Subject: Folding eight-rotor camera drone, 5,000 a year

Hello,

We supply airframes to companies that build aerial filming and survey systems. They add their own camera, gimbal and battery. We need a folding eight-rotor drone with retracting legs, 5,000 a year.

It must lift a gimbal and camera of 4.4 kg together with a six-cell, 22.2 V battery of 2.4 kg. Empty, it may weigh 5 kg at most. At 9.5 kg take-off mass it should hover on 1,500 W. If one rotor stops, the pilot must still be able to land at full load.

With the rotors turning it must stay within a 1.6 m circle. Folded by hand, without tools, and standing on its legs without camera and battery, it must fit a case of 600 x 600 x 550 mm inside.

Our customers' gimbals hang from two 12 mm rails at 155 mm centres. On each side they bolt up with two M3 screws, 12 mm apart. The camera's centre of mass lies 90 mm behind those mounts, and it needs 250 mm free below them. The gimbal takes 22.2 V at up to 5 A through an XT60 connector. Rotor vibration must be kept away from it.

In flight the legs must rise above the gimbal mounts within 3 seconds, so that the camera can look all round. Once down, they must stay down if their power fails. Landings reach 3 g, often on rough ground.

It flies in dry weather from -10 to +40 °C. A damaged arm must be exchangeable in the field without opening the centre of the aircraft, and the pilot must see at a glance which way the nose points.

Please send us your proposal.

Regards,
Product manager, airframes

## Design

**What the brief asks of the structure**

Take-off mass is 4.2 + 4.4 + 2.4 = 11.0 kg, or 108 N: 13.5 N per rotor in hover. If one rotor stops and its opposite is throttled back, six must carry 108 N, or 18 N each. I size each rotor for 25 N. On a 360 mm arm that is 9.0 N m at the hinge; the hinge is designed for 9.5 N m, which a load test has still to prove. In a 3 g landing each leg takes 162 N.

**Decisions**

1. **Propellers of 381 mm on a 1,045 mm circle.** Eight discs give 0.91 m², so ideal hover power at 9.5 kg is about 600 W. The 1,500 W target then needs 40 % overall efficiency. At that efficiency 356 mm propellers would take about 1,600 W. Propellers of 406 mm would overlap on this circle, and arms long enough to keep the same gap between tips would reach below the skids when folded. The closest tips pass about 12 mm apart.

2. **Arms fold downward.** Folded sideways from their 337.5 mm pivot circle, arms 389 mm long would span about 850 mm. Folded up, they would stand 800 mm high. Hanging down, the pods end 24 mm above the floor.

3. **Rotors lean 3° sideways, alternately.** At 25 N this gives 1.3 N at 0.52 m, or 0.7 N m of yaw, on top of the motor's 0.5 N m reaction.

4. **Phenolic laminate for plates and most tubes.** Carbon laminate is far stiffer, but it conducts and screens radio. The receiver lies between the plates, the power board sits 3 mm above the lower one, and supply wires run inside the arm tubes. Phenolic is too weak for the legs, the skids and the payload rails (see the check), so these are carbon tubes. They lie below the plates, and no wires run inside them.

5. **Two plates, 36 mm apart.** They are 2 mm and 3 mm thick, with twelve pillars. An arm's 9.5 N m becomes about 264 N in each plate, shared by two screws set 6 mm from the edges.

6. **A hinge that thrust closes.** The M4 pivot lies low, so thrust presses the arm root against the bracket's back wall with about 400 N. The latch only stops the arm from dropping. Its toe and the root's crest meet on a cone about the latch's axis, so the load cannot turn the knob. A ball plunger keeps it shut.

7. **Speed controller in each pod.** Only two supply wires and a signal lead then pass the hinge. A fan on the motor draws air over the controller and its heat sink. The plugs lie under windows in the top plate, so an arm comes off with the frame closed. Two red roots, pods and hub covers mark the nose.

8. **Direct-drive motors, 400 rpm/V and 500 W.** Unloaded speed is 400 x 22.2 = 8,880 rpm. At 25 N the propeller needs an estimated 0.47 N m, against 0.5 lasting and 0.7 peak. Thrust passes through the shaft's clip into the lower bearing, which presses against a shoulder in the base. Four silicone dampers carry the motor plate.

9. **Folding blades on posts held at both ends.** A blade of about 8.5 g with its centre at 85 mm pulls 510 N at 8,000 rpm: 14 MPa on average across its eye. The hub cover ties the two blade posts, so they are not cantilevers.

10. **Legs locked by a linkage past dead centre.** At full load each leg puts 54 N x 0.167 m = 9 N m on its pivot, and 27 N m at 3 g. A servo directly on the pivot stalls at 2.5 N m. With the leg down, the crank stands 3° past dead centre. The link's 700 N at 3 g goes through the crank's own bush into the mount, and a stop takes the remaining torque. A spring holds the knee there without power. Lifting the leg takes an estimated 0.25 N m at the crank, plus the spring's pull, against 0.8 N m rated.

11. **Payload on its own sprung frame.** Two 12 mm rails carry gimbal and battery tray. Eight rubber balls support them, at about 9 N each in front and 7.5 N behind. Spring pins place the clamps and brackets, so friction alone holds no payload.

**Power and wiring**

Hover at 9.5 kg should draw 1,500 / 22.2 = 68 A; eight motors at 500 W draw 180 A, for short bursts only, since the battery plugs are rated for 150 A. The distribution board feeds eight XT60 sockets. Arm wires have a loop that pays out at the hinge. An auxiliary lead, to be fused at 10 A (the fuse isn't in the model yet), feeds the gear controller and the gimbal's XT60 socket.

**Making**

- Plates, tray, damper shelves and damper plates: routed phenolic laminate.
- Tubes: roll-wrapped carbon for legs, skids and payload rails, phenolic laminate for the others; sawn and, except for the front cross tube, drilled in a jig.
- Arm brackets, latches, roots, pods, pod covers, fans, blades, leg mounts, T-joints, spring collars, hangers, rail clamps and rail tees: moulded PA6-GF30, with draft on most drawn faces and side cores for cross holes.
- Board cover: moulded PC-ABS.
- Motor base, bell and propeller hub: die-cast A380, with the running seats machined.
- Motor plate and hub cover: stamped 5052.
- Motor shaft: headed, turned, hardened and ground 420 stainless steel.
- Crank, link and gimbal bracket: milled; leg socket: turned and milled.
- Heat sink: sawn extrusion.
- Speed controller and distribution board: FR4.
- Dampers and skid caps: pressed silicone.
- Bought: stators and magnet rings, 684 bearings, servos, avionics, plugs, damping balls, springs and fasteners.

**Assembly**

1. Build each motor, gauging the height of its windings before the bell goes on, then fit its plate and dampers.
2. Bond and rivet root, tube and pod; the tube's holes set the 3° lean.
3. Thread the wires, mount the motor, mate its plug from below, and close the pod with controller, sink and cover.
4. Fit fan, hub, paired blades and hub cover; balance the rotor.
5. Build the leg modules and payload frame, and join them.
6. Build the centre frame, then fit the latches while their screws are still within reach.
7. Screw on the undercarriage through the top windows; fit the legs.
8. Pin the arms and plug them in.

To change an arm in service, open its latch, pull two plugs and remove one pivot screw with its nut.

**Check against the brief**

- Payload 4.4 + 2.4 kg: met for thrust, 198 N upward against 108 N.
- Empty mass 5 kg: met, 4.2 kg.
- Hover on 1,500 W: to be tested.
- Landing with one rotor stopped: thrust suffices, 148 N from six; control to be tested.
- Circle 1.6 m: met, 1.41 m.
- Case: met, about 525 x 475 x 463 mm against 600 x 600 x 550, folded without tools.
- Gimbal mounts and supply: met; two M3 holes 12 mm apart on each side, and 279 mm free below the brackets against 250. The gimbal's 5 A and the gear controller's 48 / 22.2 = 2.2 A stay under the fuse's 10 A.
- Legs up in 3 s: 148° at 60°/s takes 2.5 s; to be tested against the spring. Raised, the skid caps lie about 35 mm above the mounts.
- Legs stay down without power: met by the linkage.
- Vibration, and controller temperature at +40 °C: to be tested.
- Flight at -10 °C: not shown; the dampers' stiffness and the latches' grip must be measured cold.
- Arm exchange and visible nose: met.
- 5,000 a year: open until mould cavities and cycle times are worked out for 40,000 pods and 80,000 blades.
- Landing at 3 g on rough ground: met for the tubes; T-joints and leg mounts to be tested. A skid carried only on its end caps sees 81 N x 204 mm = 16.5 N m at the T-joint's mouth, or 133 MPa; phenolic would break near 100. On flat ground the T-joint touches after 3 mm and relieves it. On rough ground one cap may carry the leg's whole 162 N: 266 MPa in the skid, and about 39 N m or 117 MPa in the leg tube at its socket. The carbon tubes bear around 500 MPa, 1.9 times the skid's worst stress. Before release a drop test on one cap per leg must prove the T-joints and leg mounts too.

Other weak spots:

- The payload rail sees 1.9 N m at the gimbal bracket. If its drilled section takes all of that, it reaches 31 MPa at rest and 93 at 3 g. Phenolic would bear that almost without margin, hence the carbon tube. A break would drop the camera, so before release both payload rails must be proof-loaded at their pin holes. A range test must show that the carbon tubes do not screen the receiver.
- An arm bends about 11 mm at full thrust, taking 7 GPa for the tube, so flight control needs tuning for soft arms.
- The bell's spokes clear the windings by only 0.5 mm, so the height of each winding is gauged before its bell goes on.

design.py (build123d, millimetres) builds the pieces and their assembly, and ends with product, the parts list, where each made piece names the folder of its shop programs. Its other words: bodies: what moves as one, the first standing still; joins: how the copies of a body hold; joints: a tree, each at 0 in the pose drawn; stops: copies that meet at the end of a range; loops: pins that close a linkage; followers: pushed along until they touch; springs: their two ends; cables: drawn only; order: each copy with the way it comes from, and how far; show: about six seconds of the product at work; carries: the load of its use; yearly: how many are made in a year; spec: the ratings, loads, sizes and flows of such a product; drives: what moves each axis; tools: tool points with their payload; balances: it walks, flies, swims or balances; tolerances: datums, sizes and fits that matter, by piece. Part 1 of 4:

FILE: design.py
"""Folding eight-rotor camera aircraft with retracting legs. The nose, with the red arms, points to +y."""
import math

from build123d import *


# Moulding and fastening
DRAFT, DEEP_DRAFT, CAST_DRAFT = 1, 0.6, 2
PILOT_3, PILOT_25 = 2.4, 2.0  # for thread-forming screws
CLEAR_25, CLEAR_3, WIDE_CLEAR_3 = 2.7, 3.2, 3.4  # ISO 273 fine; medium through the pod's long posts
SCREW_EDGE = 6
LEAD_IN, SLIT = 0.3, 1.2
RUBBER_GRIP = 0.4  # rubber plugs and grommets are so much wider than their holes
RIVET_HOLE, RIVET_PAD, RIVET_SEAT = 3.3, 7.5, 13.2
RIVET_D, RIVET_GRIP, RIVET_HEAD, RIVET_CROWN, RIVET_BULB = 3.2, 3.5, 6.4, 1.3, 4.6
PLUNGER_D, PLUNGER_L, PLUNGER_BALL, PLUNGER_STROKE, PLUNGER_SLOT = 4, 9, 2.5, 0.8, (0.6, 0.7)
SPRING_PIN_D, SPRING_PIN_L, SPRING_PIN_WALL, SPRING_PIN_SLOT = 2.5, 16, 0.5, 0.3  # ISO 8752; the pins place and clock the fittings on their tubes
FLANGE_D, WIDE_FLANGE_D, WASHER_4 = 6.9, 8, (4.3, 9, 0.8)  # ISO 7380-2 M3, screws for plastics, ISO 7089 M4

# Centre frame
DECK, GAP, TOP_T, LOWER_T = 407, 36, 2, 3  # the deck is the lower plate's upper face
TOP_APOTHEM, LOWER_APOTHEM, TAB_W, NOTCH_R = 116, 122, 38, 15
WINDOW_APEX, WINDOW_BASE, WINDOW_W, WINDOW_R = 21, 99, 56, (9, 10)
INNER_PILLAR_R, OUTER_PILLAR_R, PILLAR_D = 80, 110, 5
MAST_HOLES, EDGE_HOLES = 30, (50, 230)
LOWER_WINDOW_R, LOWER_WINDOW, LEAD_HOLE, LEAD_HOLE_Y = 88, (24, 30), (42, 22), -13

# Arms
WHEELBASE, PIVOT_CIRCLE, PIVOT_UP = 1045, 337.5, 5.5
FIRST_ARM, ARM_PITCH, DIHEDRAL, TWIST, FOLD = 67.5, 45, 8, 3, 98
ARMS = list(range(8))
ROTOR_PHASE = (103, 82, 91, 91, 84, 89, 90, 81)
TUBE_D, TUBE_WALL, TUBE_UP, SOCKET_D, GLUE_GAP = 22, 1, 19, 25.6, 0.05
PIVOT_R, PIVOT_Z = PIVOT_CIRCLE / 2, DECK + PIVOT_UP
SIN, COS = math.sin(math.radians(DIHEDRAL)), math.cos(math.radians(DIHEDRAL))
ARM_L = (WHEELBASE / 2 - PIVOT_R + TUBE_UP * SIN) / COS  # pivot to rotor, along the tube

# Arm root, bracket and latch; x runs outward from the pivot
PIVOT_D, PIVOT_HOLE, LUG_R, PIVOT_PAD = 4, 4.1, 4.5, (8, 0.8)
ROOT_W, ROOT_MOUTH, ROOT_FLOOR, ROOT_CHIN, ROOT_WALL, ROOT_RIVET, WIRE_HOLE = 26, 33, -3.5, 5.5, 2.8, 19, 13
BUSH_BORE, BUSH_L = 6.4, 3  # grips the wires where they leave the arm
HEEL_L, GUSSET_PANEL, PANEL_DEPTH = 18, [(8, -2), (17, -2), (30.5, 7), (30.5, 9), (8, 9)], 0.5
FOLD_PAD = (24, 8, 1.5)  # the folded arm's heel rests on it
CREST_X, CREST, CREST_TOP = -2, (5, 10), 39.5  # the catch for the latch
CATCH_R, CATCH_LEAN, CATCH_PLAY, CATCH_LEAD = 12.4, DIHEDRAL + DRAFT, 0.04, 0.8  # crest and toe bear on a cone about the latch's axis, over the crest's whole width
STOP_X, BACK_WALL, CHEEK_IN, CHEEK_OUT, CHEEK_BACK, CHEEK_TOP, CHEEK_NOSE = -10, 3, 13, 15.9, -22.5, 1.5, 5
TAB_TIP = STOP_X - 0.25
BRACKET_SCREW, BOSS_D, BOSS_TIE, NOTCH_W, NOTCH_TOP = (TAB_TIP - SCREW_EDGE, TAB_W / 2 - SCREW_EDGE), 6.6, 2.4, 13, 22
BRACKET_TOP = GAP - PIVOT_UP
LATCH_X, LATCH_BOSS, LATCH_SWING = -17, (10.2, 6), 74
LATCH_BORE, LATCH_PLAY, LATCH_ACCESS, WAVE_WASHER = 6, 0.2, 9, (6.2, 8.4, 0.8)  # the latch's journal, and its wave washer as fitted
JOURNAL_L = TOP_T + LATCH_BOSS[1] + WAVE_WASHER[2]
LATCH_TAIL, LATCH_NOSE, LATCH_H, LATCH_ARCH, LATCH_W, LATCH_RIBS = -14.2, 22, 18, 7, (7.6, 10), (-5.5, 3, 11.5)
DETENT_X, DETENT_UP, DETENT_HOLE = -10.2, 0.3, 2  # ball plunger and its seat in the top plate
LATCH_POST, LATCH_FOOT, LATCH_TOE_W, LATCH_TOE_UP, LATCH_WALL = 7.6, 7.2, 15, 2, 1.3
LATCH_EAR = (7.5, 16)  # meets the crest when the latch is shut

# Pod; z runs along the rotor from the tube's axis
POD_R, POD_WALL, POD_LO, POD_HI, POD_FLAT, POD_MOUTH, POD_FLOOR, POD_RIVET = 29, 2, -8, 2, -24.5, -70, -28, -44
POST_R, POST_D, SPIGOT_D, SPIGOT_TOP, RIB_T, RIB_R, RIB_PITCH = 27.5, 7, 5.1, 6, 1.6, 24, 111
COVER_LO, COVER_WALL, VENT_W, VENT_H, VENT_PITCH = -15, 1.5, 2, 3, 7
ESC_R, ESC_T, PAD_T, PAD_SQUEEZE = 26, 1.6, 1, 0.2
SINK_L, SINK_W, SINK_BASE, FIN_T, FINS, LIGHT_AT = 26, 31, 1.8, 1, 9, (22.5, 4)
SUPPLY_PADS, SUPPLY_HOLE, SIGNAL_PAD, PHASE_PADS, PHASE_HOLE = (-20.5, 4.5), 3, (-18.6, -9), (18.5, 7.5), 2.15  # where the wires meet the speed controller
PLATE_Z, PLATE_T, EAR_R, DAMPER_NECK, DAMPER_D, DAMPER_SQUEEZE = 3, 2, 5.5, 6.8, 9, 0.3
MOTOR_HOLES = [(-9.5, 0), (9.5, 0), (0, -12.5), (0, 12.5)]  # motor foot 19 x 25, M3
PHASE_SLOT_X, PHASE_SLOT, SHAFT_OPENING = -16.5, (10, 4.4), 9
MR30, MR30_PITCH, MR30_Z = (19, 11.5, 5.2), 3.5, -1.8  # the motor's plug and socket, mated
FINGER_X, FINGER_Z = 5.5, (-3.8, 0.6)  # that plug is staked with silicone between two fingers of the pod

# Motor
BASE_Z = PLATE_Z + PLATE_T
BASE_D, BASE_T, BASE_RIM, BASE_WALL, BASE_SHOULDER, BASE_VENT = 43.5, 4, 6, 1.5, 15, (15, 7)
STATOR_D, STATOR_H, STATOR_Z, STATOR_BORE, TEETH, COIL_OVER = 41, 14, 13, 13, 24, 2
BEARING_D, BEARING_W, BEARING_Z, BASE_BORE, INNER_RING, OUTER_RING = 9, 4, (5, 24), 7.5, 5.6, 6  # 684
RING_D, RING_BORE, RING_Z, MAGNETS, MAGNET_W, AIR_GAP = 46, 44.5, (12, 29), 22, 4.8, 0.25
BELL_SPIGOT, BELL_RIM, BELL_BORE, BELL_BOSS, BELL_TOP, SPOKES, SPOKE_W, SPOKE_H = 1.5, 1.2, 41, 18, 34, 6, 3, 2.5
SHAFT_D, SHAFT_HEAD, SHAFT_Z, SHIM_T, CLIP_T, GROOVE_D, PRESS, BEARING_PRESS = 4, 5, (2.5, 39), 0.5, 0.6, 3.2, 0.02, 0.005
PRELOAD = (7, 8.9, 0.7)  # the wave washer under the upper bearing's outer ring, as fitted
FAN_D, FAN_T, VANES, VANE_T, VANE_H, VANE_IN = 44, 1, 12, 1.2, 3.5, 13
HUB_Z = BELL_TOP + FAN_T
HUB_T, HUB_W, HUB_D, HUB_BOSS, HUB_SCREWS, HUB_SLOT, HUB_BORE, HUB_COVER_T = 4, 12, 19, 8, 12, (8, 4), SHAFT_HEAD + 0.03, 2

# Blades: propeller 381 x 132
# Blades are weighed and paired within 0.02 g, and each finished rotor is balanced to G6.3 with putty inside the bell's rim
PROP_D, PROP_PITCH, BLADE_SCREWS, BLADE_EYE, BLADE_T, BLADE_EDGE, BLADE_CAMBER = 381, 132, 47, 14, 4.5, 0.5, 0.3
BLADE_POST, BLADE_BORE, BLADE_WASHER = 6, 6.15, (6.2, 12, 0.5)  # each blade swings on a post of the hub, between a wave washer and a PTFE washer
BLADE_Z = HUB_Z + HUB_T + WAVE_WASHER[2] + BLADE_T / 2
HUB_COVER_Z = BLADE_Z + BLADE_T / 2 + BLADE_WASHER[2]
BLADE_FOLD, BLADE_STOW = (-115, 140), 85
# From the hinge: station, leading edge, chord, thickness, share of the full pitch
BLADE_ROWS = [(3.5, 6, 12, 4.2, 0), (9, 5.6, 11.6, 4, 0), (20, 6.2, 18, 3.4, 0.5), (38, 8, 33, 2.7, 1), (70, 8, 28, 2.1, 1), (115, 7, 21, 1.5, 1),
              ((PROP_D - BLADE_SCREWS) / 2, 5.5, 13, 1.1, 1)]
# NACA four-digit section: share of the chord from the nose, share of the thickness
AEROFOIL = [(0, 0), (0.025, 0.44), (0.1, 0.78), (0.3, 1), (0.5, 0.88), (0.7, 0.61), (1, 0)]

LEG_X, LEG_Z, SKID_X, SKID_D, SKID_L, CAP_D, CAP_L, CAP_END = 82, 363, 248.5, 14, 460, 25, 25, 3
SKID_Z, CAP_BORE = CAP_D / 2, SKID_D - 0.4
LEG_L, SPLAY = math.hypot(SKID_X - LEG_X, LEG_Z - SKID_Z), math.degrees(math.atan2(SKID_X - LEG_X, LEG_Z - SKID_Z))
LEG_SOCKET_D, LEG_SOCKET_W, LEG_HEAD, LEG_SEAT, LEG_MOUTH, LEG_CORE, LEG_PIN, LEG_SCREW = 26, 24, 8, 48, 76, (14, 12), 42, 64
LEG_BORE, LEG_CHAMFER = TUBE_D + 0.06, 3
TEE_TOP, TEE_SEAT, TEE_WALL, TEE_L, TEE_SLEEVE = 36, 13, 2, 34, 18.8
TEE_SCREW, TEE_BOSS, TEE_EAR, TEE_NOSE = 31, 5.6, 16.5, 12.5
COLLAR_AT, COLLAR_H, COLLAR_WALL, COLLAR_EAR, EAR_T, EAR_HOLE, COLLAR_PINCH = 182, 6, 1.8, 16.5, 2.4, 2.6, (4.1, 5.9)
SERVO_AT, CRANK_L, SERVO_SWING = (138, 370), 24, 148
PAST_CENTRE, TAIL_L, TAIL_W, TAIL_ANGLE, STOP_T = 3, 16, 6, 150, 2.6  # the crank's tail and its stop
SERVO_L, SERVO_W, SERVO_EARS, SERVO_EAR_T, SERVO_HOLES, SERVO_AXIS = 40.4, 20, 54.5, 2.5, (49.5, 10), 10.1  # standard servo
SERVO_UP, SERVO_DOWN, SERVO_COLLAR, SERVO_SEAMS = 10, 26.7, 1.6, (-2, -21.5)
SPLINE_D, SPLINE_ROOT, SPLINE_TEETH, SPLINE_H, SPLINE_GRIP, SPLINE_PLAY = 5.9, 5.3, 25, 4.2, 4, 0.02
LINK_T, LINK_W, LINK_HOLE, CRANK_T, CRANK_HUB = 3, 9, 5.05, 5, 14
PIN_D, PIN_THREAD, PIN_L, KNEE_PIN_L, LEG_EYE = 5, 4, 3.2, 6, 4.05
BEARING_BORE, BEARING_OD, BEARING_L, BEARING_FLANGE, CRANK_JOURNAL = 12, 14, 12, (20, 1), (11.93, 12.8)  # the crank's flanged composite bush
CRANK_SINK = (7.5, CRANK_T + CRANK_JOURNAL[1] - SPLINE_GRIP)  # the crank's screw seats on the end of the servo's spline, and its flange keeps the crank on
CRANK_Y = LEG_SOCKET_W / 2 + PIN_L + 0.2
JOURNAL_END = CRANK_Y + CRANK_T + CRANK_JOURNAL[1]
BEARING_Y = JOURNAL_END - 0.1 - BEARING_FLANGE[1]  # the underside of the bush's flange
SERVO_Y = JOURNAL_END - SPLINE_GRIP + SPLINE_H + SERVO_COLLAR + SERVO_UP  # the underside of the ears
MOUNT_TOP, MOUNT_WALL, MOUNT_IN, MOUNT_OUT, MOUNT_STEP, MOUNT_HALF = DECK - LOWER_T, 3, 69, 159, 93, 15.3
MOUNT_SCREWS, DRIVER_HOLE, SERVO_BOSS = [(x, side * y) for x, y in ((62, 9.5), (90.5, 6.5)) for side in (-1, 1)], 7.6, 6.5
SLEEVE_WALL, TIE_MOUTH, TIE_SEAT, TIE_PIN = 2, 49, 71, 56  # the seats of gear rail and tie tube
LEG_WASHER_Y = MOUNT_HALF + 0.05
PIN_AT = Vector(LEG_X + LEG_PIN * math.sin(math.radians(SPLAY)), 0, LEG_Z - LEG_PIN * math.cos(math.radians(SPLAY)))
# With the leg down, crank and link stand just past dead centre: the link's thrust goes through the crank's bush into the mount, the tail's stop takes the torque, and the servo carries neither
CRANK_AT = Vector(SERVO_AT[0], 0, SERVO_AT[1])
CRANK_WAY = (PIN_AT - CRANK_AT).normalized().rotate(Axis.Y, -PAST_CENTRE)
KNEE_AT, TAIL_AT = CRANK_AT + CRANK_WAY * CRANK_L, CRANK_AT + CRANK_WAY.rotate(Axis.Y, -TAIL_ANGLE) * TAIL_L
LINK_WAY = PIN_AT - KNEE_AT
LINK_L = LINK_WAY.length
SPRING_D, SPRING_WIRE, SPRING_COILS, SPRING_HOOK, LANYARD_D = 6, 0.8, 54, 3, 0.8

# Payload frame: 12 mm rails at 155 mm centres
RAIL_D, RAIL_X, RAIL_Z, RAIL_ENDS, CLAMP_TOP, CLAMP_LOW, CLAMP_L, CLAMP_WALL, CLAMP_SCREW = 12, 77.5, 305, (-150, 158), 8.4, 7, 9, 2.2, 10
GEAR_RAIL, GEAR_RAIL_L, TIE_D = (80, 391), 204, 10
TIE_L = 2 * TIE_SEAT - 0.2
HANGER_Y, HANGER_T, HANGER_RIB, HANGER_OUT, HANGER_LOW, HANGER_FOOT, FOOT_BOSS, HANGER_SLOT, HANGER_PINCH = 90, 3, 8, 117, 358, 6, 9, (16, 6), (6.1, 7.9)
HANGER_GUSSET = (21, 4)  # carries the web round the eye: its end on the web and its top on the eye, from the rail's axis
BALL_X, BALL_SPAN, BALL_D, BALL_H, BALL_NECK, BALL_LIP, SHELF_W = 111, 52, 17, 12, 8, 12, 20
SHEET_T = 3
SHEET_Z = RAIL_Z + CLAMP_TOP
SHELF_Z = SHEET_Z - BALL_H - SHEET_T
DAMPER_CLAMP_Y, TRAY_CLAMP_Y = 108, -25
CROSS_D, CROSS_Y, CROSS_SEAT, CROSS_MOUTH, TRAY_SCREWS = 8, (-143, 151), 9, 19, 13
CROSS_UP, CROSS_L = CLAMP_TOP - CROSS_D / 2, 2 * (RAIL_X - CROSS_SEAT)
GIMBAL_T, GIMBAL_W, GIMBAL_DROP, GIMBAL_HOLES, GIMBAL_BORE = 10, 22, 26, (12, 20), RAIL_D + 0.05
GIMBAL_TOP, GIMBAL_LUG, GIMBAL_SLIT = 10, 15, 2.5
GIMBAL_OVERHANG = 90  # the camera hangs so far behind its brackets
TRAY_WING = RAIL_X + CLAMP_SCREW + SCREW_EDGE
TRAY_SIDE = [(30, -17), (68, 3), (80, 3), (TRAY_WING, -17), (TRAY_WING, -33), (50, -48), (44, -62), (44, -88), (47, -98), (47, -122), (24, -166), (10, -172)]
TRAY_SLOT, TRAY_SLOTS_Y, STRAP_SLOT, STRAP_SLOTS = (42, 17), (-45, -86, -125), (30, 9), (34.5, (-49, -93))

# Electrics between the plates
PDB_R, PDB_T, PDB_UP, PDB_SCREW_R = 53, 2, 3, 30
# Each arm's sockets lie under the top plate's window beside the arm, where a finger reaches them
XT60, XT60_NOSE, XT60_PLUG_L, XT60_PINS, XT60_BACK = (9.5, 15.6, 8.2), (7.7, 13.2, 5.8), 21, (41.5, 7.2, 2.7), 1.85
GH, GH_PLUG, GH_SEAT, GH_R, GH_TURN = (4.1, 5.75, 4.3), (5.7, 3.75, 3), 2.8, 51.8, 15  # JST GH, latching
CONTACT_GRIP = 0.02
PDB_Z = DECK + PDB_UP
LID_R, LID_H, LID_WALL, LID_SKIRT = 47, 13, 1.6, 4
CONTROLLER, INERTIAL, POWER_MODULE, LAMP, GEAR_BOX = (54, 39, 14.9), (41.3, 30.5, 26.3), (39.5, 27.6, 9.8), (30, 30, 7.9), (40, 24, 9)
INERTIAL_Y, POWER_MODULE_AT, LAMP_AT, GEAR_BOX_AT = 62, (46, -30), (36, -96), (-45, -34)  # under the lower plate
MAIN_PADS, MAIN_HOLE, AUX_PADS, PLUGS_AT = (12, -10), 5, (3.5, -18), (48, -42, 386)  # the plugs are tucked under the lower plate
OUTLET_Y, OUTLET_Z = 16, 379  # the gimbal's socket hangs on its lead under the lower plate
HARNESS_SOCKET, MODULE_SOCKET = (31, 112.5), (27, 292.5)  # radius and angle on the board

SIDES, ENDS = (0, 180), (-1, 1)
LOW = (Align.CENTER, Align.CENTER, Align.MIN)
HIGH = (Align.CENTER, Align.CENTER, Align.MAX)


def lean(height, angle=DRAFT):
    return abs(height) * math.tan(math.radians(angle))


def drafted(sketch, start, end, angle=DRAFT):
    """A prism of a flat sketch from z = start to z = end, which narrows by the draft angle."""
    prisms = [Solid.extrude(face, (0, 0, abs(end - start))) for face in sketch.faces()]
    prisms = [p.draft([f for f in p.faces() if abs(f.normal_at().Z) < 0.5], Plane.XY, angle) for p in prisms]
    return Part([(p if end > start else p.mirror(Plane.XY)).translate((0, 0, start)) for p in prisms])


def bore_mouths(builder, diameter):
    return [e for e in builder.edges().filter_by(GeomType.CIRCLE) if abs(2 * e.radius - diameter) < 0.01]


def socket_section(diameter, floor, mouth):
    """Half section, about x, of a moulded seat in which a tube is bonded: drafted, with a lead-in."""
    way, r = math.copysign(1, mouth - floor), diameter / 2 + GLUE_GAP
    wide = r + lean(mouth - floor, DEEP_DRAFT)
    with BuildSketch(mode=Mode.PRIVATE) as section:
        with BuildLine():
            Polyline((floor, 0), (floor, r), (mouth - LEAD_IN * way, wide), (mouth, wide + LEAD_IN), (mouth, 0), close=True)
        make_face()
    return section.sketch


def post_places():
    return PolarLocations(POST_R, 4, 45)


def arm_places(radius):
    return PolarLocations(radius, 8, FIRST_ARM)


def pillar_places():
    return [*arm_places(INNER_PILLAR_R).local_locations, *PolarLocations(OUTER_PILLAR_R, 4, 45).local_locations]


def star(apothem):
    """An octagon with a tab for each arm, and two screw holes in each tab."""
    tip = PIVOT_R + TAB_TIP
    with BuildSketch(mode=Mode.PRIVATE) as outline:
        RegularPolygon(apothem, 8, major_radius=False, rotation=ARM_PITCH / 2)
        with arm_places(tip / 2):
            Rectangle(tip, TAB_W)
        fillet([v for v in outline.vertices() if math.hypot(v.X, v.Y) < tip], NOTCH_R)
        fillet([v for v in outline.vertices() if math.hypot(v.X, v.Y) > tip], 3)
        with arm_places(PIVOT_R + BRACKET_SCREW[0]):
            with GridLocations(0, 2 * BRACKET_SCREW[1], 1, 2):
                Circle(CLEAR_3 / 2, mode=Mode.SUBTRACT)
        with Locations(*pillar_places()):
            Circle(CLEAR_3 / 2, mode=Mode.SUBTRACT)
    return outline.sketch


def make_top_plate():
    with BuildSketch() as window:
        Polygon((WINDOW_APEX, 0), (WINDOW_BASE, -WINDOW_W / 2), (WINDOW_BASE, WINDOW_W / 2), align=None)
        fillet(window.vertices().group_by(Axis.X)[-1], WINDOW_R[1])
        fillet(window.vertices().group_by(Axis.X)[0], WINDOW_R[0])
    with BuildPart() as plate:
        with BuildSketch():
            add(star(TOP_APOTHEM))
            with PolarLocations(0, 8):
                add(window.sketch, mode=Mode.SUBTRACT)
        extrude(amount=TOP_T)
        with arm_places(PIVOT_R + LATCH_X):
            Hole(LATCH_BORE / 2)
        with arm_places(PIVOT_R + LATCH_X + DETENT_X):
            Hole(DETENT_HOLE / 2)
        with Locations((0, 0), *GridLocations(MAST_HOLES, MAST_HOLES, 2, 2).local_locations):
            Hole(CLEAR_3 / 2)
    return plate.part


def make_lower_plate():
    with BuildPart() as plate:
        with BuildSketch():
            add(star(LOWER_APOTHEM))
            with PolarLocations(LOWER_WINDOW_R, 4, 45):
                RectangleRounded(*LOWER_WINDOW, 8, mode=Mode.SUBTRACT)
            with Locations((0, LEAD_HOLE_Y)):
                SlotOverall(*LEAD_HOLE, mode=Mode.SUBTRACT)
        extrude(amount=LOWER_T)
        with arm_places(PIVOT_R + LATCH_X):
            Hole(LATCH_ACCESS / 2)  # for the latch's washer, screw and driver
        with PolarLocations(PDB_SCREW_R, 4):
            Hole(CLEAR_3 / 2)
        with PolarLocations(0, 2):
            with Locations(*MOUNT_SCREWS):
                Hole(CLEAR_3 / 2)
        with GridLocations(*EDGE_HOLES, 2, 2):
            Hole(CLEAR_3 / 2)
    return plate.part


WALL_X, PAD_Z = STOP_X + lean(NOTCH_TOP, DEEP_DRAFT), FOLD_PAD[1] / 2 - HEEL_L
PAD_X = -LUG_R - FOLD_PAD[2]


def make_arm_bracket():
    with BuildPart() as bracket:
        with BuildSketch(mode=Mode.PRIVATE) as plan:
            with Locations(((CHEEK_BACK + CHEEK_NOSE) / 2, 0)):
                with GridLocations(0, CHEEK_IN + CHEEK_OUT, 1, 2):
                    Rectangle(CHEEK_NOSE - CHEEK_BACK, CHEEK_OUT - CHEEK_IN)
            with Locations((WALL_X - BACK_WALL / 2, 0)):
                Rectangle(BACK_WALL, 2 * CHEEK_IN + 1)
            with Locations((BRACKET_SCREW[0], 0)):
                with GridLocations(0, 2 * BRACKET_SCREW[1], 1, 2):
                    Circle(BOSS_D / 2 + 0.2)
                with GridLocations(0, 2 * BRACKET_SCREW[1] - BOSS_TIE, 1, 2):  # joins each boss to the back wall
                    Rectangle(WALL_X - BRACKET_SCREW[0] - 1, BOSS_TIE + 0.2, align=(Align.MIN, Align.CENTER))
        for z in (BRACKET_TOP, -PIVOT_UP):
            add(drafted(plan.sketch, 0, z, DEEP_DRAFT))
        with BuildSketch(Plane.XY.offset(-PIVOT_UP)):  # window for the wires
            with Locations((STOP_X, 0)):
                Rectangle(12, NOTCH_W + 1)
        extrude(amount=PIVOT_UP + NOTCH_TOP, taper=DRAFT, mode=Mode.SUBTRACT)
        with BuildSketch(mode=Mode.PRIVATE) as lip:  # hangs past the lower plate, and stops the folded arm
            with Locations((WALL_X - 0.2, 0)):
                Rectangle(PAD_X + lean(PAD_Z, DEEP_DRAFT) - WALL_X + 0.2, 2 * CHEEK_OUT, align=(Align.MIN, Align.CENTER))
                with GridLocations(0, CHEEK_IN + CHEEK_OUT, 1, 2):
                    Rectangle(CHEEK_NOSE - WALL_X + 0.2, CHEEK_OUT - CHEEK_IN, align=(Align.MIN, Align.CENTER))
        add(drafted(lip.sketch, 0, -HEEL_L - 0.5, DEEP_DRAFT))
        with BuildSketch(mode=Mode.PRIVATE) as front:  # the cheeks' front edge, and their lead-in
            Polygon((-LUG_R, -HEEL_L - 0.5), (2 * CHEEK_NOSE, -HEEL_L - 0.5), (2 * CHEEK_NOSE, BRACKET_TOP), (CHEEK_TOP - 0.5, BRACKET_TOP), (CHEEK_TOP, 8), (CHEEK_NOSE, 3), (CHEEK_NOSE, -2.5), align=None)
        extrude(Plane.XZ * front.sketch, 2 * CHEEK_OUT, both=True, mode=Mode.SUBTRACT)
        with BuildSketch(mode=Mode.PRIVATE) as flare:
            offset(front.sketch, 3 * LEAD_IN, kind=Kind.INTERSECTION)
        for side in ENDS:
            add(Plane.XZ * drafted(flare.sketch, side * (CHEEK_IN - 0.1), side * (CHEEK_IN + 1), 45), mode=Mode.SUBTRACT)
        with BuildSketch(mode=Mode.PRIVATE) as boss:
            with Locations((LATCH_X, 0)):
                Circle(LATCH_BOSS[0] / 2)
                Rectangle(STOP_X - LATCH_X - 1, 8, align=(Align.MIN, Align.CENTER))
        add(drafted(boss.sketch, BRACKET_TOP - LATCH_BOSS[1], BRACKET_TOP))
        for side in (-1, 1):
            with BuildSketch(Plane.XZ.offset(side * (CHEEK_OUT - 1))):  # diagonal rib
                Polygon((-10.5, 27), (-4.5, 5), (-2.5, 5), (-8.5, 27), align=None)
            extrude(amount=side * 1.6)
            with Locations((0, side * (CHEEK_OUT + PIVOT_PAD[1]), 0)):  # flat seats for the pivot's head and nut
                Cone(PIVOT_PAD[0] / 2, PIVOT_PAD[0] / 2 + 0.1, 2 * PIVOT_PAD[1], align=LOW, rotation=(side * 90, 0, 0))
        with Locations((LATCH_X, 0, BRACKET_TOP)):
            Cone(LATCH_BORE / 2 - lean(LATCH_BOSS[1], DEEP_DRAFT), LATCH_BORE / 2, LATCH_BOSS[1], align=HIGH, mode=Mode.SUBTRACT)
        with Locations((BRACKET_SCREW[0], 0, GAP / 2 - PIVOT_UP)):
            with GridLocations(0, 2 * BRACKET_SCREW[1], 1, 2):
                for turn in (0, 180):
                    Cone(PILOT_3 / 2 - 0.13, PILOT_3 / 2 + 0.05, GAP / 2, align=LOW, rotation=(turn, 0, 0), mode=Mode.SUBTRACT)
        Cylinder(PIVOT_HOLE / 2, 4 * CHEEK_OUT, rotation=(90, 0, 0), mode=Mode.SUBTRACT)
    return bracket.part


def socket_bore(floor, mouth):
    """Half section of the seat for an arm tube, with the wire hole in its floor."""
    behind = floor - math.copysign(6, mouth - floor)
    with BuildSketch(mode=Mode.PRIVATE) as section:
        with BuildLine():
            Polyline((behind, 0), (behind, WIRE_HOLE / 2 - 0.2), (floor, WIRE_HOLE / 2), (floor, 0), close=True)
        make_face()
        add(socket_section(TUBE_D, floor, mouth))
    return section.sketch


def gusset_panel(side):
    """The sunk panel in one side of the root's gusset."""
    with BuildSketch(Plane.XZ.offset(-side * (ROOT_W / 2 - lean(TUBE_UP) - PANEL_DEPTH)), mode=Mode.PRIVATE) as panel:
        Polygon(*GUSSET_PANEL, align=None)
        fillet(panel.vertices(), 0.8)
    return extrude(panel.sketch, ROOT_W, dir=(0, side, 0), mode=Mode.PRIVATE)


def catch_cone(low, high, play=0.0):
    """About the latch's axis, with z from the top plate's upper face."""
    radii = [CATCH_R + play - z * math.tan(math.radians(CATCH_LEAN)) for z in (low, high)]
    return Solid.make_cone(*radii, high - low, Plane((0, 0, low), x_dir=(-1, 0, 0)))


def make_arm_root():
    top = TUBE_UP + SOCKET_D / 2
    back = (STOP_X + TUBE_UP * SIN) / COS  # the end lies flat on the bracket's wall
    with BuildPart() as root:
        with BuildSketch(Plane.XZ):
            with BuildLine():
                Polyline((0, -LUG_R), (HEEL_L, -LUG_R), (ROOT_MOUTH, ROOT_CHIN), (ROOT_MOUTH, TUBE_UP), (back, TUBE_UP), (-LUG_R, 0))
                RadiusArc((-LUG_R, 0), (0, -LUG_R), -LUG_R)
            make_face()
        extrude(amount=ROOT_W / 2, both=True)
        with BuildSketch(Plane.YZ):
            Polygon(*[(side * (ROOT_W / 2 - lean(TUBE_UP - z)), z) for side, z in ((1, -TUBE_UP), (1, TUBE_UP), (-1, TUBE_UP), (-1, -TUBE_UP))], align=None)
        extrude(amount=2 * ROOT_MOUTH, both=True, mode=Mode.INTERSECT)
        with BuildSketch(Plane.XY.offset(-LUG_R)):  # pockets leave three lugs, and a rib across the heel
            pocket = ROOT_W / 2 - 1.5 * ROOT_WALL
            with Locations((ROOT_MOUTH - ROOT_WALL, 0)):
                with GridLocations(0, pocket + ROOT_WALL - 0.4, 1, 2):
                    Rectangle(2 * ROOT_MOUTH, pocket, align=(Align.MAX, Align.CENTER))
            with Locations((HEEL_L, 0)):
                Rectangle(ROOT_WALL - 0.4, ROOT_W, align=(Align.MAX, Align.CENTER), mode=Mode.SUBTRACT)
        extrude(amount=TUBE_UP + LUG_R, taper=DEEP_DRAFT, mode=Mode.SUBTRACT)
        add([gusset_panel(side) for side in ENDS], mode=Mode.SUBTRACT)
        with Locations((back, 0, TUBE_UP)):
            Cylinder(SOCKET_D / 2, ROOT_MOUTH - back, align=LOW, rotation=(0, 90, 0))
        with BuildSketch(Plane.XZ):
            Polygon((back, TUBE_UP), ((STOP_X + (top + 1) * SIN) / COS, top + 1), (back - 2, top + 1), (back - 2, 0), (-LUG_R, 0), align=None)
        extrude(amount=ROOT_W, both=True, mode=Mode.SUBTRACT)
        with BuildSketch(mode=Mode.PRIVATE) as crest:
            with Locations((CREST_X, 0)):
                RectangleRounded(*CREST, 0.8)
        with BuildPart():
            add(drafted(crest.sketch, top - 1.5, CREST_TOP))
            add(Rot(0, DIHEDRAL, 0) * Pos(LATCH_X, 0, BRACKET_TOP + TOP_T) * catch_cone(-LATCH_ARCH, LATCH_H), mode=Mode.INTERSECT)
        with Locations((ROOT_RIVET, 0, TUBE_UP)):
            Cylinder(RIVET_PAD / 2, 2 * RIVET_SEAT, rotation=(90, 0, 0))
            Cylinder(RIVET_HOLE / 2, 2 * RIVET_SEAT, rotation=(90, 0, 0), mode=Mode.SUBTRACT)
        revolve(Pos(0, 0, TUBE_UP) * socket_bore(ROOT_FLOOR, ROOT_MOUTH), Axis((0, 0, TUBE_UP), (1, 0, 0)), mode=Mode.SUBTRACT)
        Cylinder(PIVOT_HOLE / 2, 2 * ROOT_W, rotation=(90, 0, 0), mode=Mode.SUBTRACT)
    return root.part


def latch_plan(inset=0.0):
    """The knob seen from above: a wedge with round ends."""
    tail, nose = LATCH_W[0] / 2, LATCH_W[1] / 2
    a, b = LATCH_TAIL + tail, LATCH_NOSE - nose
    s = (nose - tail) / (b - a)
    c, tail, nose = math.sqrt(1 - s * s), tail - inset, nose - inset
    with BuildSketch(mode=Mode.PRIVATE) as plan:
        with BuildLine():
            ThreePointArc((a - tail * s, tail * c), (a - tail, 0), (a - tail * s, -tail * c))
            Line((a - tail * s, -tail * c), (b - nose * s, -nose * c))
            ThreePointArc((b - nose * s, -nose * c), (b + nose, 0), (b - nose * s, nose * c))
            Line((b - nose * s, nose * c), (a - tail * s, tail * c))
        make_face()
    return plan.sketch


def make_latch(detent_bore=PLUNGER_D):
    # The toe's inner face lies along the crest of the raised arm; a ramp at its end draws the arm up as it swings in
    ramp = [(CATCH_R - CATCH_LEAD - lean(z, CATCH_LEAN), z) for z in (LATCH_TOE_UP - 1, LATCH_ARCH)]
    with BuildSketch() as toe:
        with Locations((LATCH_NOSE + 0.5, 0)):
            RectangleRounded(13, LATCH_TOE_W, 4.5, align=(Align.MAX, Align.CENTER))
    with BuildSketch() as ear:
        flank = CREST[1] / 2 - 0.13
        with Locations((LATCH_EAR[0], flank)):
            RectangleRounded(LATCH_EAR[1] - LATCH_EAR[0], LATCH_TOE_W / 2 - flank, 0.8, align=(Align.MIN, Align.MIN))
    with BuildSketch() as foot:
        with Locations((DETENT_X, 0)):
            Circle(LATCH_FOOT / 2)
    with BuildSketch() as cells:
        add(latch_plan(LATCH_WALL + lean(LATCH_H - LATCH_ARCH)))
        with Locations(*[(x, 0) for x in LATCH_RIBS]):
            Rectangle(LATCH_WALL, LATCH_TOE_W, mode=Mode.SUBTRACT)
    with BuildSketch() as relief:
        with Locations((LATCH_NOSE - 4.5, 0)):
            SlotOverall(9, 4.5, rotation=90)
    with BuildPart() as latch:
        add(drafted(latch_plan(), LATCH_ARCH, LATCH_H))
        fillet(latch.edges().group_by(Axis.Z)[-1], 0.5)
        add(drafted(toe.sketch, LATCH_ARCH, LATCH_TOE_UP))
        add(drafted(toe.sketch, LATCH_ARCH, LATCH_ARCH + 1.5, 15))
        with BuildSketch(Plane.XZ):
            Polygon(*ramp, (4, LATCH_ARCH), (4, LATCH_TOE_UP - 1), align=None)
        extrude(amount=LATCH_TOE_W, both=True, mode=Mode.SUBTRACT)
        add(catch_cone(LATCH_TOE_UP - 1, LATCH_ARCH, CATCH_PLAY), mode=Mode.SUBTRACT)
        add(drafted(ear.sketch, LATCH_ARCH, LATCH_TOE_UP))
        add(drafted(ear.sketch, LATCH_ARCH, LATCH_ARCH + 1.5, 15))
        add(drafted(foot.sketch, LATCH_ARCH, LATCH_TOE_UP))  # passes over the head of the bracket's screw
        Cone(LATCH_POST / 2 - lean(LATCH_ARCH), LATCH_POST / 2, LATCH_ARCH, align=LOW)
        journal = (LATCH_BORE - LATCH_PLAY) / 2
        Cone(journal - lean(JOURNAL_L, DEEP_DRAFT), journal, JOURNAL_L, align=HIGH)
        chamfer(latch.edges().sort_by(Axis.Z)[0], LEAD_IN)
        add(drafted(cells.sketch, LATCH_H, LATCH_ARCH + 2.5), mode=Mode.SUBTRACT)
        add(drafted(relief.sketch, LATCH_TOE_UP, LATCH_ARCH), mode=Mode.SUBTRACT)
        with Locations((0, 0, -JOURNAL_L)):
            pilot = JOURNAL_L + LATCH_ARCH + 3
            Cone(PILOT_3 / 2 + 0.15, PILOT_3 / 2 + 0.15 - lean(pilot, DEEP_DRAFT), pilot, align=LOW, mode=Mode.SUBTRACT)
        with Locations((DETENT_X, 0)):
            Cylinder(detent_bore / 2, LATCH_ARCH + 3, align=LOW, mode=Mode.SUBTRACT)
    return latch.part


def tube(diameter, length, holes=()):
    """Along z. holes: (place, diameter, the axis that it is drilled through along)."""
    with BuildPart(mode=Mode.PRIVATE) as stock:
        Cylinder(diameter / 2, length, align=LOW)
        Hole(diameter / 2 - TUBE_WALL)
        for z, d, along in holes:
            with Locations(Plane((0, 0, z), z_dir=along)):
                Cylinder(d / 2, 2 * diameter, mode=Mode.SUBTRACT)
    return stock.part


ARM_TUBE_L = round(ARM_L + POD_FLOOR - ROOT_FLOOR, 1)


def make_arm_tube(hand=1):
    """Along z from the root's end. The pod's rivet hole sets the rotor's sideways lean."""
    with BuildPart() as arm:
        add(tube(TUBE_D, ARM_TUBE_L))
        with Locations((0, 0, ROOT_RIVET - ROOT_FLOOR)):
            Cylinder(RIVET_HOLE / 2, 2 * TUBE_D, rotation=(90, 0, 0), mode=Mode.SUBTRACT)
        with Locations(Location((0, 0, ARM_L + POD_RIVET - ROOT_FLOOR), (0, 0, hand * TWIST))):
            Cylinder(RIVET_HOLE / 2, TUBE_D, align=LOW, rotation=(0, -90, 0), mode=Mode.SUBTRACT)
    return arm.part


def pod_disc(radius, flat):
    """A circle, flattened toward the arm."""
    with BuildSketch(mode=Mode.PRIVATE) as disc:
        Circle(radius)
        with Locations((flat, 0)):
            Rectangle(radius, 2 * radius, align=(Align.MAX, Align.CENTER), mode=Mode.SUBTRACT)
    return disc.sketch


def board_ribs():
    """Three ribs in the pod and three in its cover hold the speed controller between them."""
    with BuildSketch(mode=Mode.PRIVATE) as ribs:
        with PolarLocations(RIB_R, 3, -RIB_PITCH, 3 * RIB_PITCH):
            Rectangle(POD_R - RIB_R - 1, RIB_T, align=(Align.MIN, Align.CENTER))
    return ribs.sketch


def make_pod():
    end = POD_FLAT - 1
    with BuildPart() as pod:
        Cone(POD_R, POD_R - lean(POD_HI), POD_HI, align=LOW)
        Cone(POD_R - lean(POD_LO), POD_R, -POD_LO, align=HIGH)
        for z in (POD_LO, POD_HI):
            add(drafted(pod_disc(POD_R - POD_WALL, POD_FLAT - 0.5), 0, z, -DRAFT), mode=Mode.SUBTRACT)
        with BuildPart() as socket:
            with Locations((end, 0, 0)):
                Cylinder(SOCKET_D / 2, end - POD_MOUTH, align=LOW, rotation=(0, -90, 0))
            with BuildSketch(Plane.XZ):
                Polygon((end, 0), (end - 0.5, -SOCKET_D / 2), (end + 1, -SOCKET_D / 2), (end + 1, SOCKET_D / 2), (end - 0.5, SOCKET_D / 2), align=None)
            extrude(amount=SOCKET_D, both=True, mode=Mode.SUBTRACT)
        with post_places():
            Cone(POST_D / 2, POST_D / 2 - lean(POD_HI), POD_HI, align=LOW)
            Cone(POST_D / 2 - lean(POD_LO), POST_D / 2, -POD_LO, align=HIGH)
            Cone(SPIGOT_D / 2, SPIGOT_D / 2 - lean(SPIGOT_TOP, DEEP_DRAFT), SPIGOT_TOP, align=LOW)  # limits the damper's squeeze
        add(drafted(board_ribs(), 0, POD_LO + ESC_T))
        with BuildSketch(mode=Mode.PRIVATE) as fingers:
            with Locations((FINGER_X, 0)):
                Rectangle(RIB_T, 2 * (POD_R - POD_WALL) + 0.5)
                Rectangle(2 * RIB_T, MR30[1] + GLUE_GAP, mode=Mode.SUBTRACT)
        for z in FINGER_Z:
            add(drafted(fingers.sketch, 0, z))
        chamfer([e for e in pod.edges().filter_by(Axis.X) if abs(e.center().Z - FINGER_Z[0]) < 0.01 and abs(e.center().Y) < MR30[1] and abs(e.center().X - FINGER_X) < RIB_T], 2 * LEAD_IN)
        with Locations((POD_RIVET, 0, 0)):
            Cone(RIVET_PAD / 2 + 0.4, RIVET_PAD / 2, RIVET_SEAT, align=LOW)
            Cylinder(RIVET_HOLE / 2, RIVET_SEAT, align=LOW, mode=Mode.SUBTRACT)
        revolve(socket_bore(POD_FLOOR, POD_MOUTH), Axis.X, mode=Mode.SUBTRACT)
        with post_places():
            Hole(WIDE_CLEAR_3 / 2)  # the screws pass freely, and form their thread in the cover
    return pod.part


def pod_vents():
    with BuildSketch(mode=Mode.PRIVATE) as vents:
        with PolarLocations(0, 3, -90, 270), PolarLocations(POD_R - 1, 8, -3.5 * VENT_PITCH, 8 * VENT_PITCH):
            Rectangle(4, VENT_W)
    return vents.sketch


def make_pod_cover():
    depth, floor = POD_LO - COVER_LO, COVER_LO + COVER_WALL
    with BuildPart() as cover:
        add(drafted(pod_disc(POD_R - lean(POD_LO), POD_FLAT), POD_LO, COVER_LO, 2 * DRAFT))
        fillet(cover.edges().group_by(Axis.Z)[0], 1.5)
        add(drafted(pod_disc(POD_R - lean(POD_LO) - COVER_WALL, POD_FLAT + COVER_WALL), POD_LO, floor, 2 * DRAFT), mode=Mode.SUBTRACT)
        add(drafted(pod_vents(), POD_LO, POD_LO - VENT_H, 3 * DRAFT), mode=Mode.SUBTRACT)
        with Locations((0, 0, POD_LO)), post_places():
            Cone(POST_D / 2 - 2 * lean(depth), POST_D / 2 - lean(POD_LO), depth, align=HIGH)
        add(drafted(board_ribs(), floor, POD_LO))
        with BuildSketch(Plane.XY.offset(floor)):  # fence round the heat sink
            Rectangle(SINK_L + 2.8, SINK_W + 2.8)
            Rectangle(SINK_L + 0.4, SINK_W + 0.4, mode=Mode.SUBTRACT)
        extrude(amount=1.2)
        with BuildSketch(Plane.XY.offset(COVER_LO)):
            RectangleRounded(SINK_L - 4, SINK_W - 4, 2)
            with Locations(LIGHT_AT):
                Circle(2)
        extrude(amount=COVER_WALL, mode=Mode.SUBTRACT)
        with post_places():
            Hole(PILOT_3 / 2, -2 * COVER_LO)
    return cover.part


SINK_H = POD_LO - PAD_T + PAD_SQUEEZE - COVER_LO - COVER_WALL


def make_heat_sink():
    pitch = (SINK_W - FIN_T) / (FINS - 1)
    with BuildPart() as sink:
        with BuildSketch(Plane.YZ):
            Rectangle(SINK_W, SINK_H, align=(Align.CENTER, Align.MIN))
            with GridLocations(pitch, 0, FINS - 1, 1):
                Rectangle(pitch - FIN_T, SINK_H - SINK_BASE, align=(Align.CENTER, Align.MIN), mode=Mode.SUBTRACT)
        extrude(amount=SINK_L / 2, both=True)
    return sink.part


def make_speed_controller():
    with BuildPart() as board:
        with BuildSketch():
            add(pod_disc(ESC_R, POD_FLAT))
            with post_places():
                Circle(POST_D / 2 + 0.3, mode=Mode.SUBTRACT)
        extrude(amount=ESC_T)
        with Locations((SUPPLY_PADS[0], 0)), GridLocations(0, 2 * SUPPLY_PADS[1], 1, 2):
            Hole(SUPPLY_HOLE / 2)
        with Locations((PHASE_PADS[0], 0)), GridLocations(0, PHASE_PADS[1], 1, 3):
            Hole(PHASE_HOLE / 2)
    return board.part


def vent_places():
    """The motor's fan draws air from the pod through the plate and the base."""
    return PolarLocations(BASE_VENT[0], 4, 45)


def make_motor_plate():
    with BuildPart() as plate:
        with BuildSketch() as outline:
            ear = POST_R * math.cos(math.radians(45))
            add(pod_disc(POD_R, -ear))
            with post_places():
                Circle(EAR_R)
            with Locations((-ear, 0)):
                Rectangle(2 * EAR_R, 2 * ear)
            fillet([v for v in outline.vertices() if abs(math.hypot(v.X, v.Y) - POD_R) < 0.01 and abs(v.Y) > 1], 2)
            with Locations((PHASE_SLOT_X, 0)):
                SlotOverall(*PHASE_SLOT, rotation=90, mode=Mode.SUBTRACT)
        extrude(amount=PLATE_T)
        Hole(SHAFT_OPENING / 2)
        with vent_places():
            Hole(BASE_VENT[1] / 2)
        with Locations(*MOTOR_HOLES):
            Hole(CLEAR_3 / 2)
        with post_places():
            Hole(DAMPER_NECK / 2)
    return plate.part


def make_motor_damper():
    with BuildPart() as damper:
        Cylinder(DAMPER_D / 2, SPIGOT_TOP - POD_HI + DAMPER_SQUEEZE, align=LOW)
        chamfer(damper.edges().filter_by(GeomType.CIRCLE).sort_by(Axis.Z)[-1], 0.5)
        with Locations((0, 0, PLATE_Z - POD_HI)):
            Cylinder(DAMPER_D, PLATE_T, align=LOW, mode=Mode.SUBTRACT)
            Cylinder(DAMPER_NECK / 2, PLATE_T, align=LOW)
        Hole(SPIGOT_D / 2 - 0.03)
    return damper.part


BASE_TOP, BEARING_SEAT, STATOR_SEAT, SPIGOT_SEAT = BEARING_Z[1] + BEARING_W, BEARING_D - BEARING_PRESS, STATOR_BORE - 0.04, RING_BORE - 0.04
# The lower bearing is pressed into the base and takes the thrust. The upper one is pressed onto the shaft up to the bell's nose, and floats in the base on its wave washer
BELL_NOSE, PRELOAD_Z = BASE_TOP, BEARING_Z[1] - PRELOAD[2]


def base_dish():
    """The foot of the motor base, as it stays cast: a dish with cooling holes and a slot for the phase wires."""
    with BuildPart(mode=Mode.PRIVATE) as dish:
        with Locations((0, 0, BASE_Z)):
            Cone(BASE_D / 2, BASE_D / 2 - lean(BASE_RIM, CAST_DRAFT), BASE_RIM, align=LOW)
        with Locations((0, 0, BASE_Z + BASE_T)):
            Cone(BASE_D / 2 - BASE_WALL - 0.6, BASE_D / 2 - BASE_WALL - 0.3, BASE_RIM - BASE_T, align=LOW, mode=Mode.SUBTRACT)
        with BuildSketch(mode=Mode.PRIVATE) as openings:
            with vent_places():
                Circle(BASE_VENT[1] / 2)
            with Locations((PHASE_SLOT_X, 0)):
                SlotOverall(*PHASE_SLOT, rotation=90)
        add(drafted(openings.sketch, BASE_Z, BASE_Z + BASE_T, -2 * CAST_DRAFT), mode=Mode.SUBTRACT)
        with Locations((0, 0, BASE_Z + BASE_T)):
            Cone(BASE_SHOULDER / 2, BASE_SHOULDER / 2 - 0.15, STATOR_Z - BASE_Z - BASE_T, align=LOW)
    return dish.part

def make_motor_base():
    with BuildPart() as base:
        add(base_dish())
        with Locations((0, 0, STATOR_Z)):
            Cylinder(STATOR_SEAT / 2, BASE_TOP - STATOR_Z, align=LOW)
        chamfer(base.edges().sort_by(Axis.Z)[-1], LEAD_IN)
        Hole(BASE_BORE / 2, 2 * BASE_TOP)
        with Locations((0, 0, PRELOAD_Z)):
            Cylinder(BEARING_D / 2, BASE_TOP - PRELOAD_Z, align=LOW, mode=Mode.SUBTRACT)
        with Locations((0, 0, BEARING_Z[0] + BEARING_W)):
            Cylinder(BEARING_SEAT / 2, 2 * BEARING_W, align=HIGH, mode=Mode.SUBTRACT)
        chamfer([e for e in bore_mouths(base, BEARING_SEAT) if round(e.arc_center.Z) in (BASE_Z, BASE_TOP)], LEAD_IN)
        with Locations((0, 0, BASE_Z)), Locations(*MOTOR_HOLES):
            Cylinder(1.5, BASE_T, align=LOW, mode=Mode.SUBTRACT)
    return base.part


def make_stator():
    with BuildPart() as stator:
        with BuildSketch(Plane.XY.offset(STATOR_Z)):
            Circle(STATOR_D / 2)
            with PolarLocations(12, TEETH, 180 / TEETH):
                Rectangle(STATOR_D, 1.2, align=(Align.MIN, Align.CENTER), mode=Mode.SUBTRACT)
            Circle(STATOR_BORE / 2, mode=Mode.SUBTRACT)
        extrude(amount=STATOR_H)
        with BuildSketch(Plane.XY.offset(STATOR_Z - COIL_OVER)):
            with PolarLocations(0, TEETH):
                Polygon((12.5, -1.2), (19, -2.1), (19, 2.1), (12.5, 1.2), align=None)
        extrude(amount=STATOR_H + 2 * COIL_OVER)
    return stator.part


def make_magnet_ring():
    with BuildPart() as ring:
        with Locations((0, 0, RING_Z[0])):
            Cylinder(RING_D / 2, RING_Z[1] - RING_Z[0], align=LOW)
            Hole(RING_BORE / 2)
        with BuildSketch(Plane.XY.offset(STATOR_Z)):
            with PolarLocations(STATOR_D / 2 + AIR_GAP, MAGNETS):
                Rectangle((RING_BORE - STATOR_D) / 2, MAGNET_W, align=(Align.MIN, Align.CENTER))
        extrude(amount=STATOR_H)
    return ring.part


def bell_wheel(stock=0.0):
    """Rim, spokes and boss of the bell, with stock on the faces that are turned."""
    z = RING_Z[1] + 0.5
    with BuildPart(mode=Mode.PRIVATE) as wheel:
        with BuildSketch(Plane.XZ):
            spigot, seat = SPIGOT_SEAT / 2 + stock, RING_Z[1] - stock
            Polygon((BELL_BORE / 2, z), (BELL_BORE / 2 + 0.15, RING_Z[1] - BELL_SPIGOT), (spigot - LEAD_IN, RING_Z[1] - BELL_SPIGOT), (spigot, RING_Z[1] - BELL_SPIGOT + LEAD_IN), (spigot, seat),
                    (RING_D / 2, seat), (RING_D / 2, RING_Z[1] + BELL_RIM), (BELL_BORE / 2 + 0.05, RING_Z[1] + BELL_RIM), align=None)
            nose = BELL_NOSE - stock
            Polygon((0, nose), (INNER_RING / 2, nose), (INNER_RING / 2 + 0.5, z), (BELL_BOSS / 2, z), (BELL_BOSS / 2 - lean(BELL_TOP - z, CAST_DRAFT), BELL_TOP),
                    (SHAFT_D / 2 + LEAD_IN, BELL_TOP), (SHAFT_D / 2 - LEAD_IN, BELL_TOP - 2 * LEAD_IN), (0, BELL_TOP - 2 * LEAD_IN), align=None)
        revolve(axis=Axis.Z)
        with BuildSketch(Plane.XY.offset(z)):
            with PolarLocations(BELL_BOSS / 2 - 1, SPOKES):
                Rectangle((RING_D - BELL_BOSS) / 2 + 0.5, SPOKE_W, align=(Align.MIN, Align.CENTER))
        extrude(amount=SPOKE_H, taper=2 * CAST_DRAFT)
    return wheel.part


def hub_screw_places():
    return GridLocations(0, HUB_SCREWS, 1, 2)


def blade_screw_places():
    return PolarLocations(BLADE_SCREWS / 2, 2)


def make_motor_bell():
    with BuildPart() as bell:
        add(bell_wheel())
        with Locations((0, 0, BELL_TOP)):
            Hole((SHAFT_D - PRESS) / 2)
            with hub_screw_places():
                Hole(1.5)
    return bell.part


CLIP_Z, GROOVE_W = BEARING_Z[0] - SHIM_T - CLIP_T, CLIP_T + 0.05


def make_motor_shaft():
    """The head stops the press on the bell, takes the rotor's thrust, and centres fan and hub."""
    with BuildPart() as shaft:
        with Locations((0, 0, BELL_TOP)):
            Cylinder(SHAFT_D / 2, BELL_TOP - SHAFT_Z[0], align=HIGH)
            Cylinder(SHAFT_HEAD / 2, SHAFT_Z[1] - BELL_TOP, align=LOW)
        rims = shaft.edges().filter_by(GeomType.CIRCLE).sort_by(Axis.Z)
        chamfer([rims[0], rims[-1]], LEAD_IN)
        with Locations((0, 0, CLIP_Z)):  # groove for DIN 6799
            Cylinder(SHAFT_D, GROOVE_W, align=LOW, mode=Mode.SUBTRACT)
            Cylinder(GROOVE_D / 2, GROOVE_W, align=LOW)
    return shaft.part


def make_fan():
    with BuildPart() as fan:
        with Locations((0, 0, BELL_TOP)):
            Cylinder(FAN_D / 2, FAN_T, align=LOW)
        with BuildSketch(mode=Mode.PRIVATE) as vanes:
            with PolarLocations(VANE_IN, VANES, 180 / VANES):
                Rectangle(FAN_D / 2 - VANE_IN - 0.2, VANE_T, align=(Align.MIN, Align.CENTER))
        add(drafted(vanes.sketch, BELL_TOP, BELL_TOP - VANE_H))
        with Locations((0, 0, HUB_Z)):
            Hole(SHAFT_HEAD / 2 + 0.05)
            with hub_screw_places():
                Hole(CLEAR_3 / 2)
    return fan.part


def hub_outline():
    with BuildSketch(mode=Mode.PRIVATE) as outline:
        SlotCenterToCenter(BLADE_SCREWS, HUB_W)
        Circle(HUB_D / 2)
        fillet([v for v in outline.vertices() if abs(abs(v.Y) - HUB_W / 2) < 0.01 and abs(v.X) < HUB_D], 4)
    return outline.sketch


def hub_slots():
    with BuildSketch(mode=Mode.PRIVATE) as slots:
        with GridLocations(BLADE_SCREWS / 2 + 3, 0, 2, 1):
            SlotOverall(*HUB_SLOT)
    return slots.sketch


def hub_casting(stock=0.0):
    """With stock on the posts and on the faces that the cover lies on."""
    height = HUB_COVER_Z + stock - HUB_Z - HUB_T
    with BuildPart(mode=Mode.PRIVATE) as hub:
        add(drafted(hub_outline(), HUB_Z, HUB_Z + HUB_T, CAST_DRAFT))
        add(drafted(hub_slots(), HUB_Z, HUB_Z + HUB_T, -2 * CAST_DRAFT), mode=Mode.SUBTRACT)
        with BuildSketch(Plane.XY.offset(HUB_Z + HUB_T)):
            SlotOverall(HUB_D - 1, HUB_BOSS, rotation=90)
        extrude(amount=height, taper=CAST_DRAFT)
        with Locations((0, 0, HUB_Z + HUB_T)), blade_screw_places():
            if stock:
                Cone(BLADE_POST / 2 + stock + lean(height, CAST_DRAFT), BLADE_POST / 2 + stock, height, align=LOW)
            else:
                Cylinder(BLADE_POST / 2, height, align=LOW)
    return hub.part


def make_hub():
    with BuildPart() as hub:
        add(hub_casting())
        chamfer([e for e in bore_mouths(hub, BLADE_POST) if e.arc_center.Z > BLADE_Z], LEAD_IN)
        with Locations((0, 0, HUB_COVER_Z)):
            Hole(HUB_BORE / 2)
            with hub_screw_places():
                Hole(CLEAR_3 / 2)
            with blade_screw_places():
                Hole(1.5)
    return hub.part


def make_hub_cover():
    with BuildPart() as cover:
        extrude(hub_outline(), HUB_COVER_T)
        extrude(hub_slots(), HUB_COVER_T, mode=Mode.SUBTRACT)
        with hub_screw_places():
            Hole(CLEAR_3 / 2)
        with blade_screw_places():
            Hole(CLEAR_3 / 2)
    return cover.part


def blade_plane(row):
    """The plane of one aerofoil: its x runs along the chord to the leading edge, which the pitch raises."""
    angle = row[4] * math.atan(PROP_PITCH / (2 * math.pi * (row[0] + BLADE_SCREWS / 2)))
    return Plane((row[0], 0, 0), x_dir=(0, math.cos(angle), math.sin(angle)), z_dir=(1, 0, 0))


def make_blade(hand=1):
    """hand 1 turns anticlockwise seen from above, -1 clockwise. Toward the eye the section loses its camber, and its tail thickens."""
    round_nose = [(-1, *p) for p in AEROFOIL[:0:-1]] + [(1, *p) for p in AEROFOIL]
    with BuildPart() as blade:
        for row in BLADE_ROWS:
            _, nose, chord, thick, share = row
            edge = BLADE_EDGE + (1 - share) ** 2 * thick / 2
            with BuildSketch(blade_plane(row)):
                with BuildLine():
                    points = [Vector(nose - chord * at, 4 * BLADE_CAMBER * share * thick * at * (1 - at) + side * (full * (thick - 0.3 * edge) + at * edge) / 2) for side, at, full in round_nose]
                    add(Edge.make_spline(points, parameters=[side * math.sqrt(at) for side, at, _ in round_nose]))
                    Line(points[0], points[-1])
                make_face()
        loft(ruled=True)
        for turn in (0, 180):
            Cone(BLADE_EYE / 2, BLADE_EYE / 2 - lean(BLADE_T / 2), BLADE_T / 2, align=LOW, rotation=(turn, 0, 0))
        Hole(BLADE_BORE / 2)
        if hand < 0:
            mirror(about=Plane.XZ, mode=Mode.REPLACE)
    return blade.part


def servo_window():
    with BuildSketch(mode=Mode.PRIVATE) as window:
        with Locations((SERVO_AT[0] + SERVO_AXIS - SERVO_L / 2, SERVO_AT[1])):
            RectangleRounded(SERVO_L + 0.5, SERVO_W + 0.5, 1)
            with GridLocations(*SERVO_HOLES, 2, 2):
                Circle(PILOT_25 / 2)
    return window.sketch


def saddle(middle, radius):
    """The section of a round seat that hangs from the mount's roof."""
    (u, z), wide = middle, radius + lean(MOUNT_TOP - middle[1], DEEP_DRAFT)
    with BuildSketch(mode=Mode.PRIVATE) as section:
        with BuildLine():
            Polyline((u - radius, z), (u - wide, MOUNT_TOP), (u + wide, MOUNT_TOP), (u + radius, z))
            ThreePointArc((u + radius, z), (u, z - radius), (u - radius, z))
        make_face()
    return section.sketch


def mount_bore(side):
    """One half of the gear rail's seat."""
    return revolve(socket_section(RAIL_D, 0, MOUNT_HALF + lean(GEAR_RAIL[1] - LEG_Z, DEEP_DRAFT) + 0.1), Axis.X, mode=Mode.PRIVATE).moved(Location((GEAR_RAIL[0], 0, GEAR_RAIL[1]), (0, 0, 90 * side)))


def tie_bore():
    return revolve(socket_section(TIE_D, TIE_SEAT, TIE_MOUTH - 0.01), Axis.X, mode=Mode.PRIVATE).translate((0, 0, GEAR_RAIL[1]))
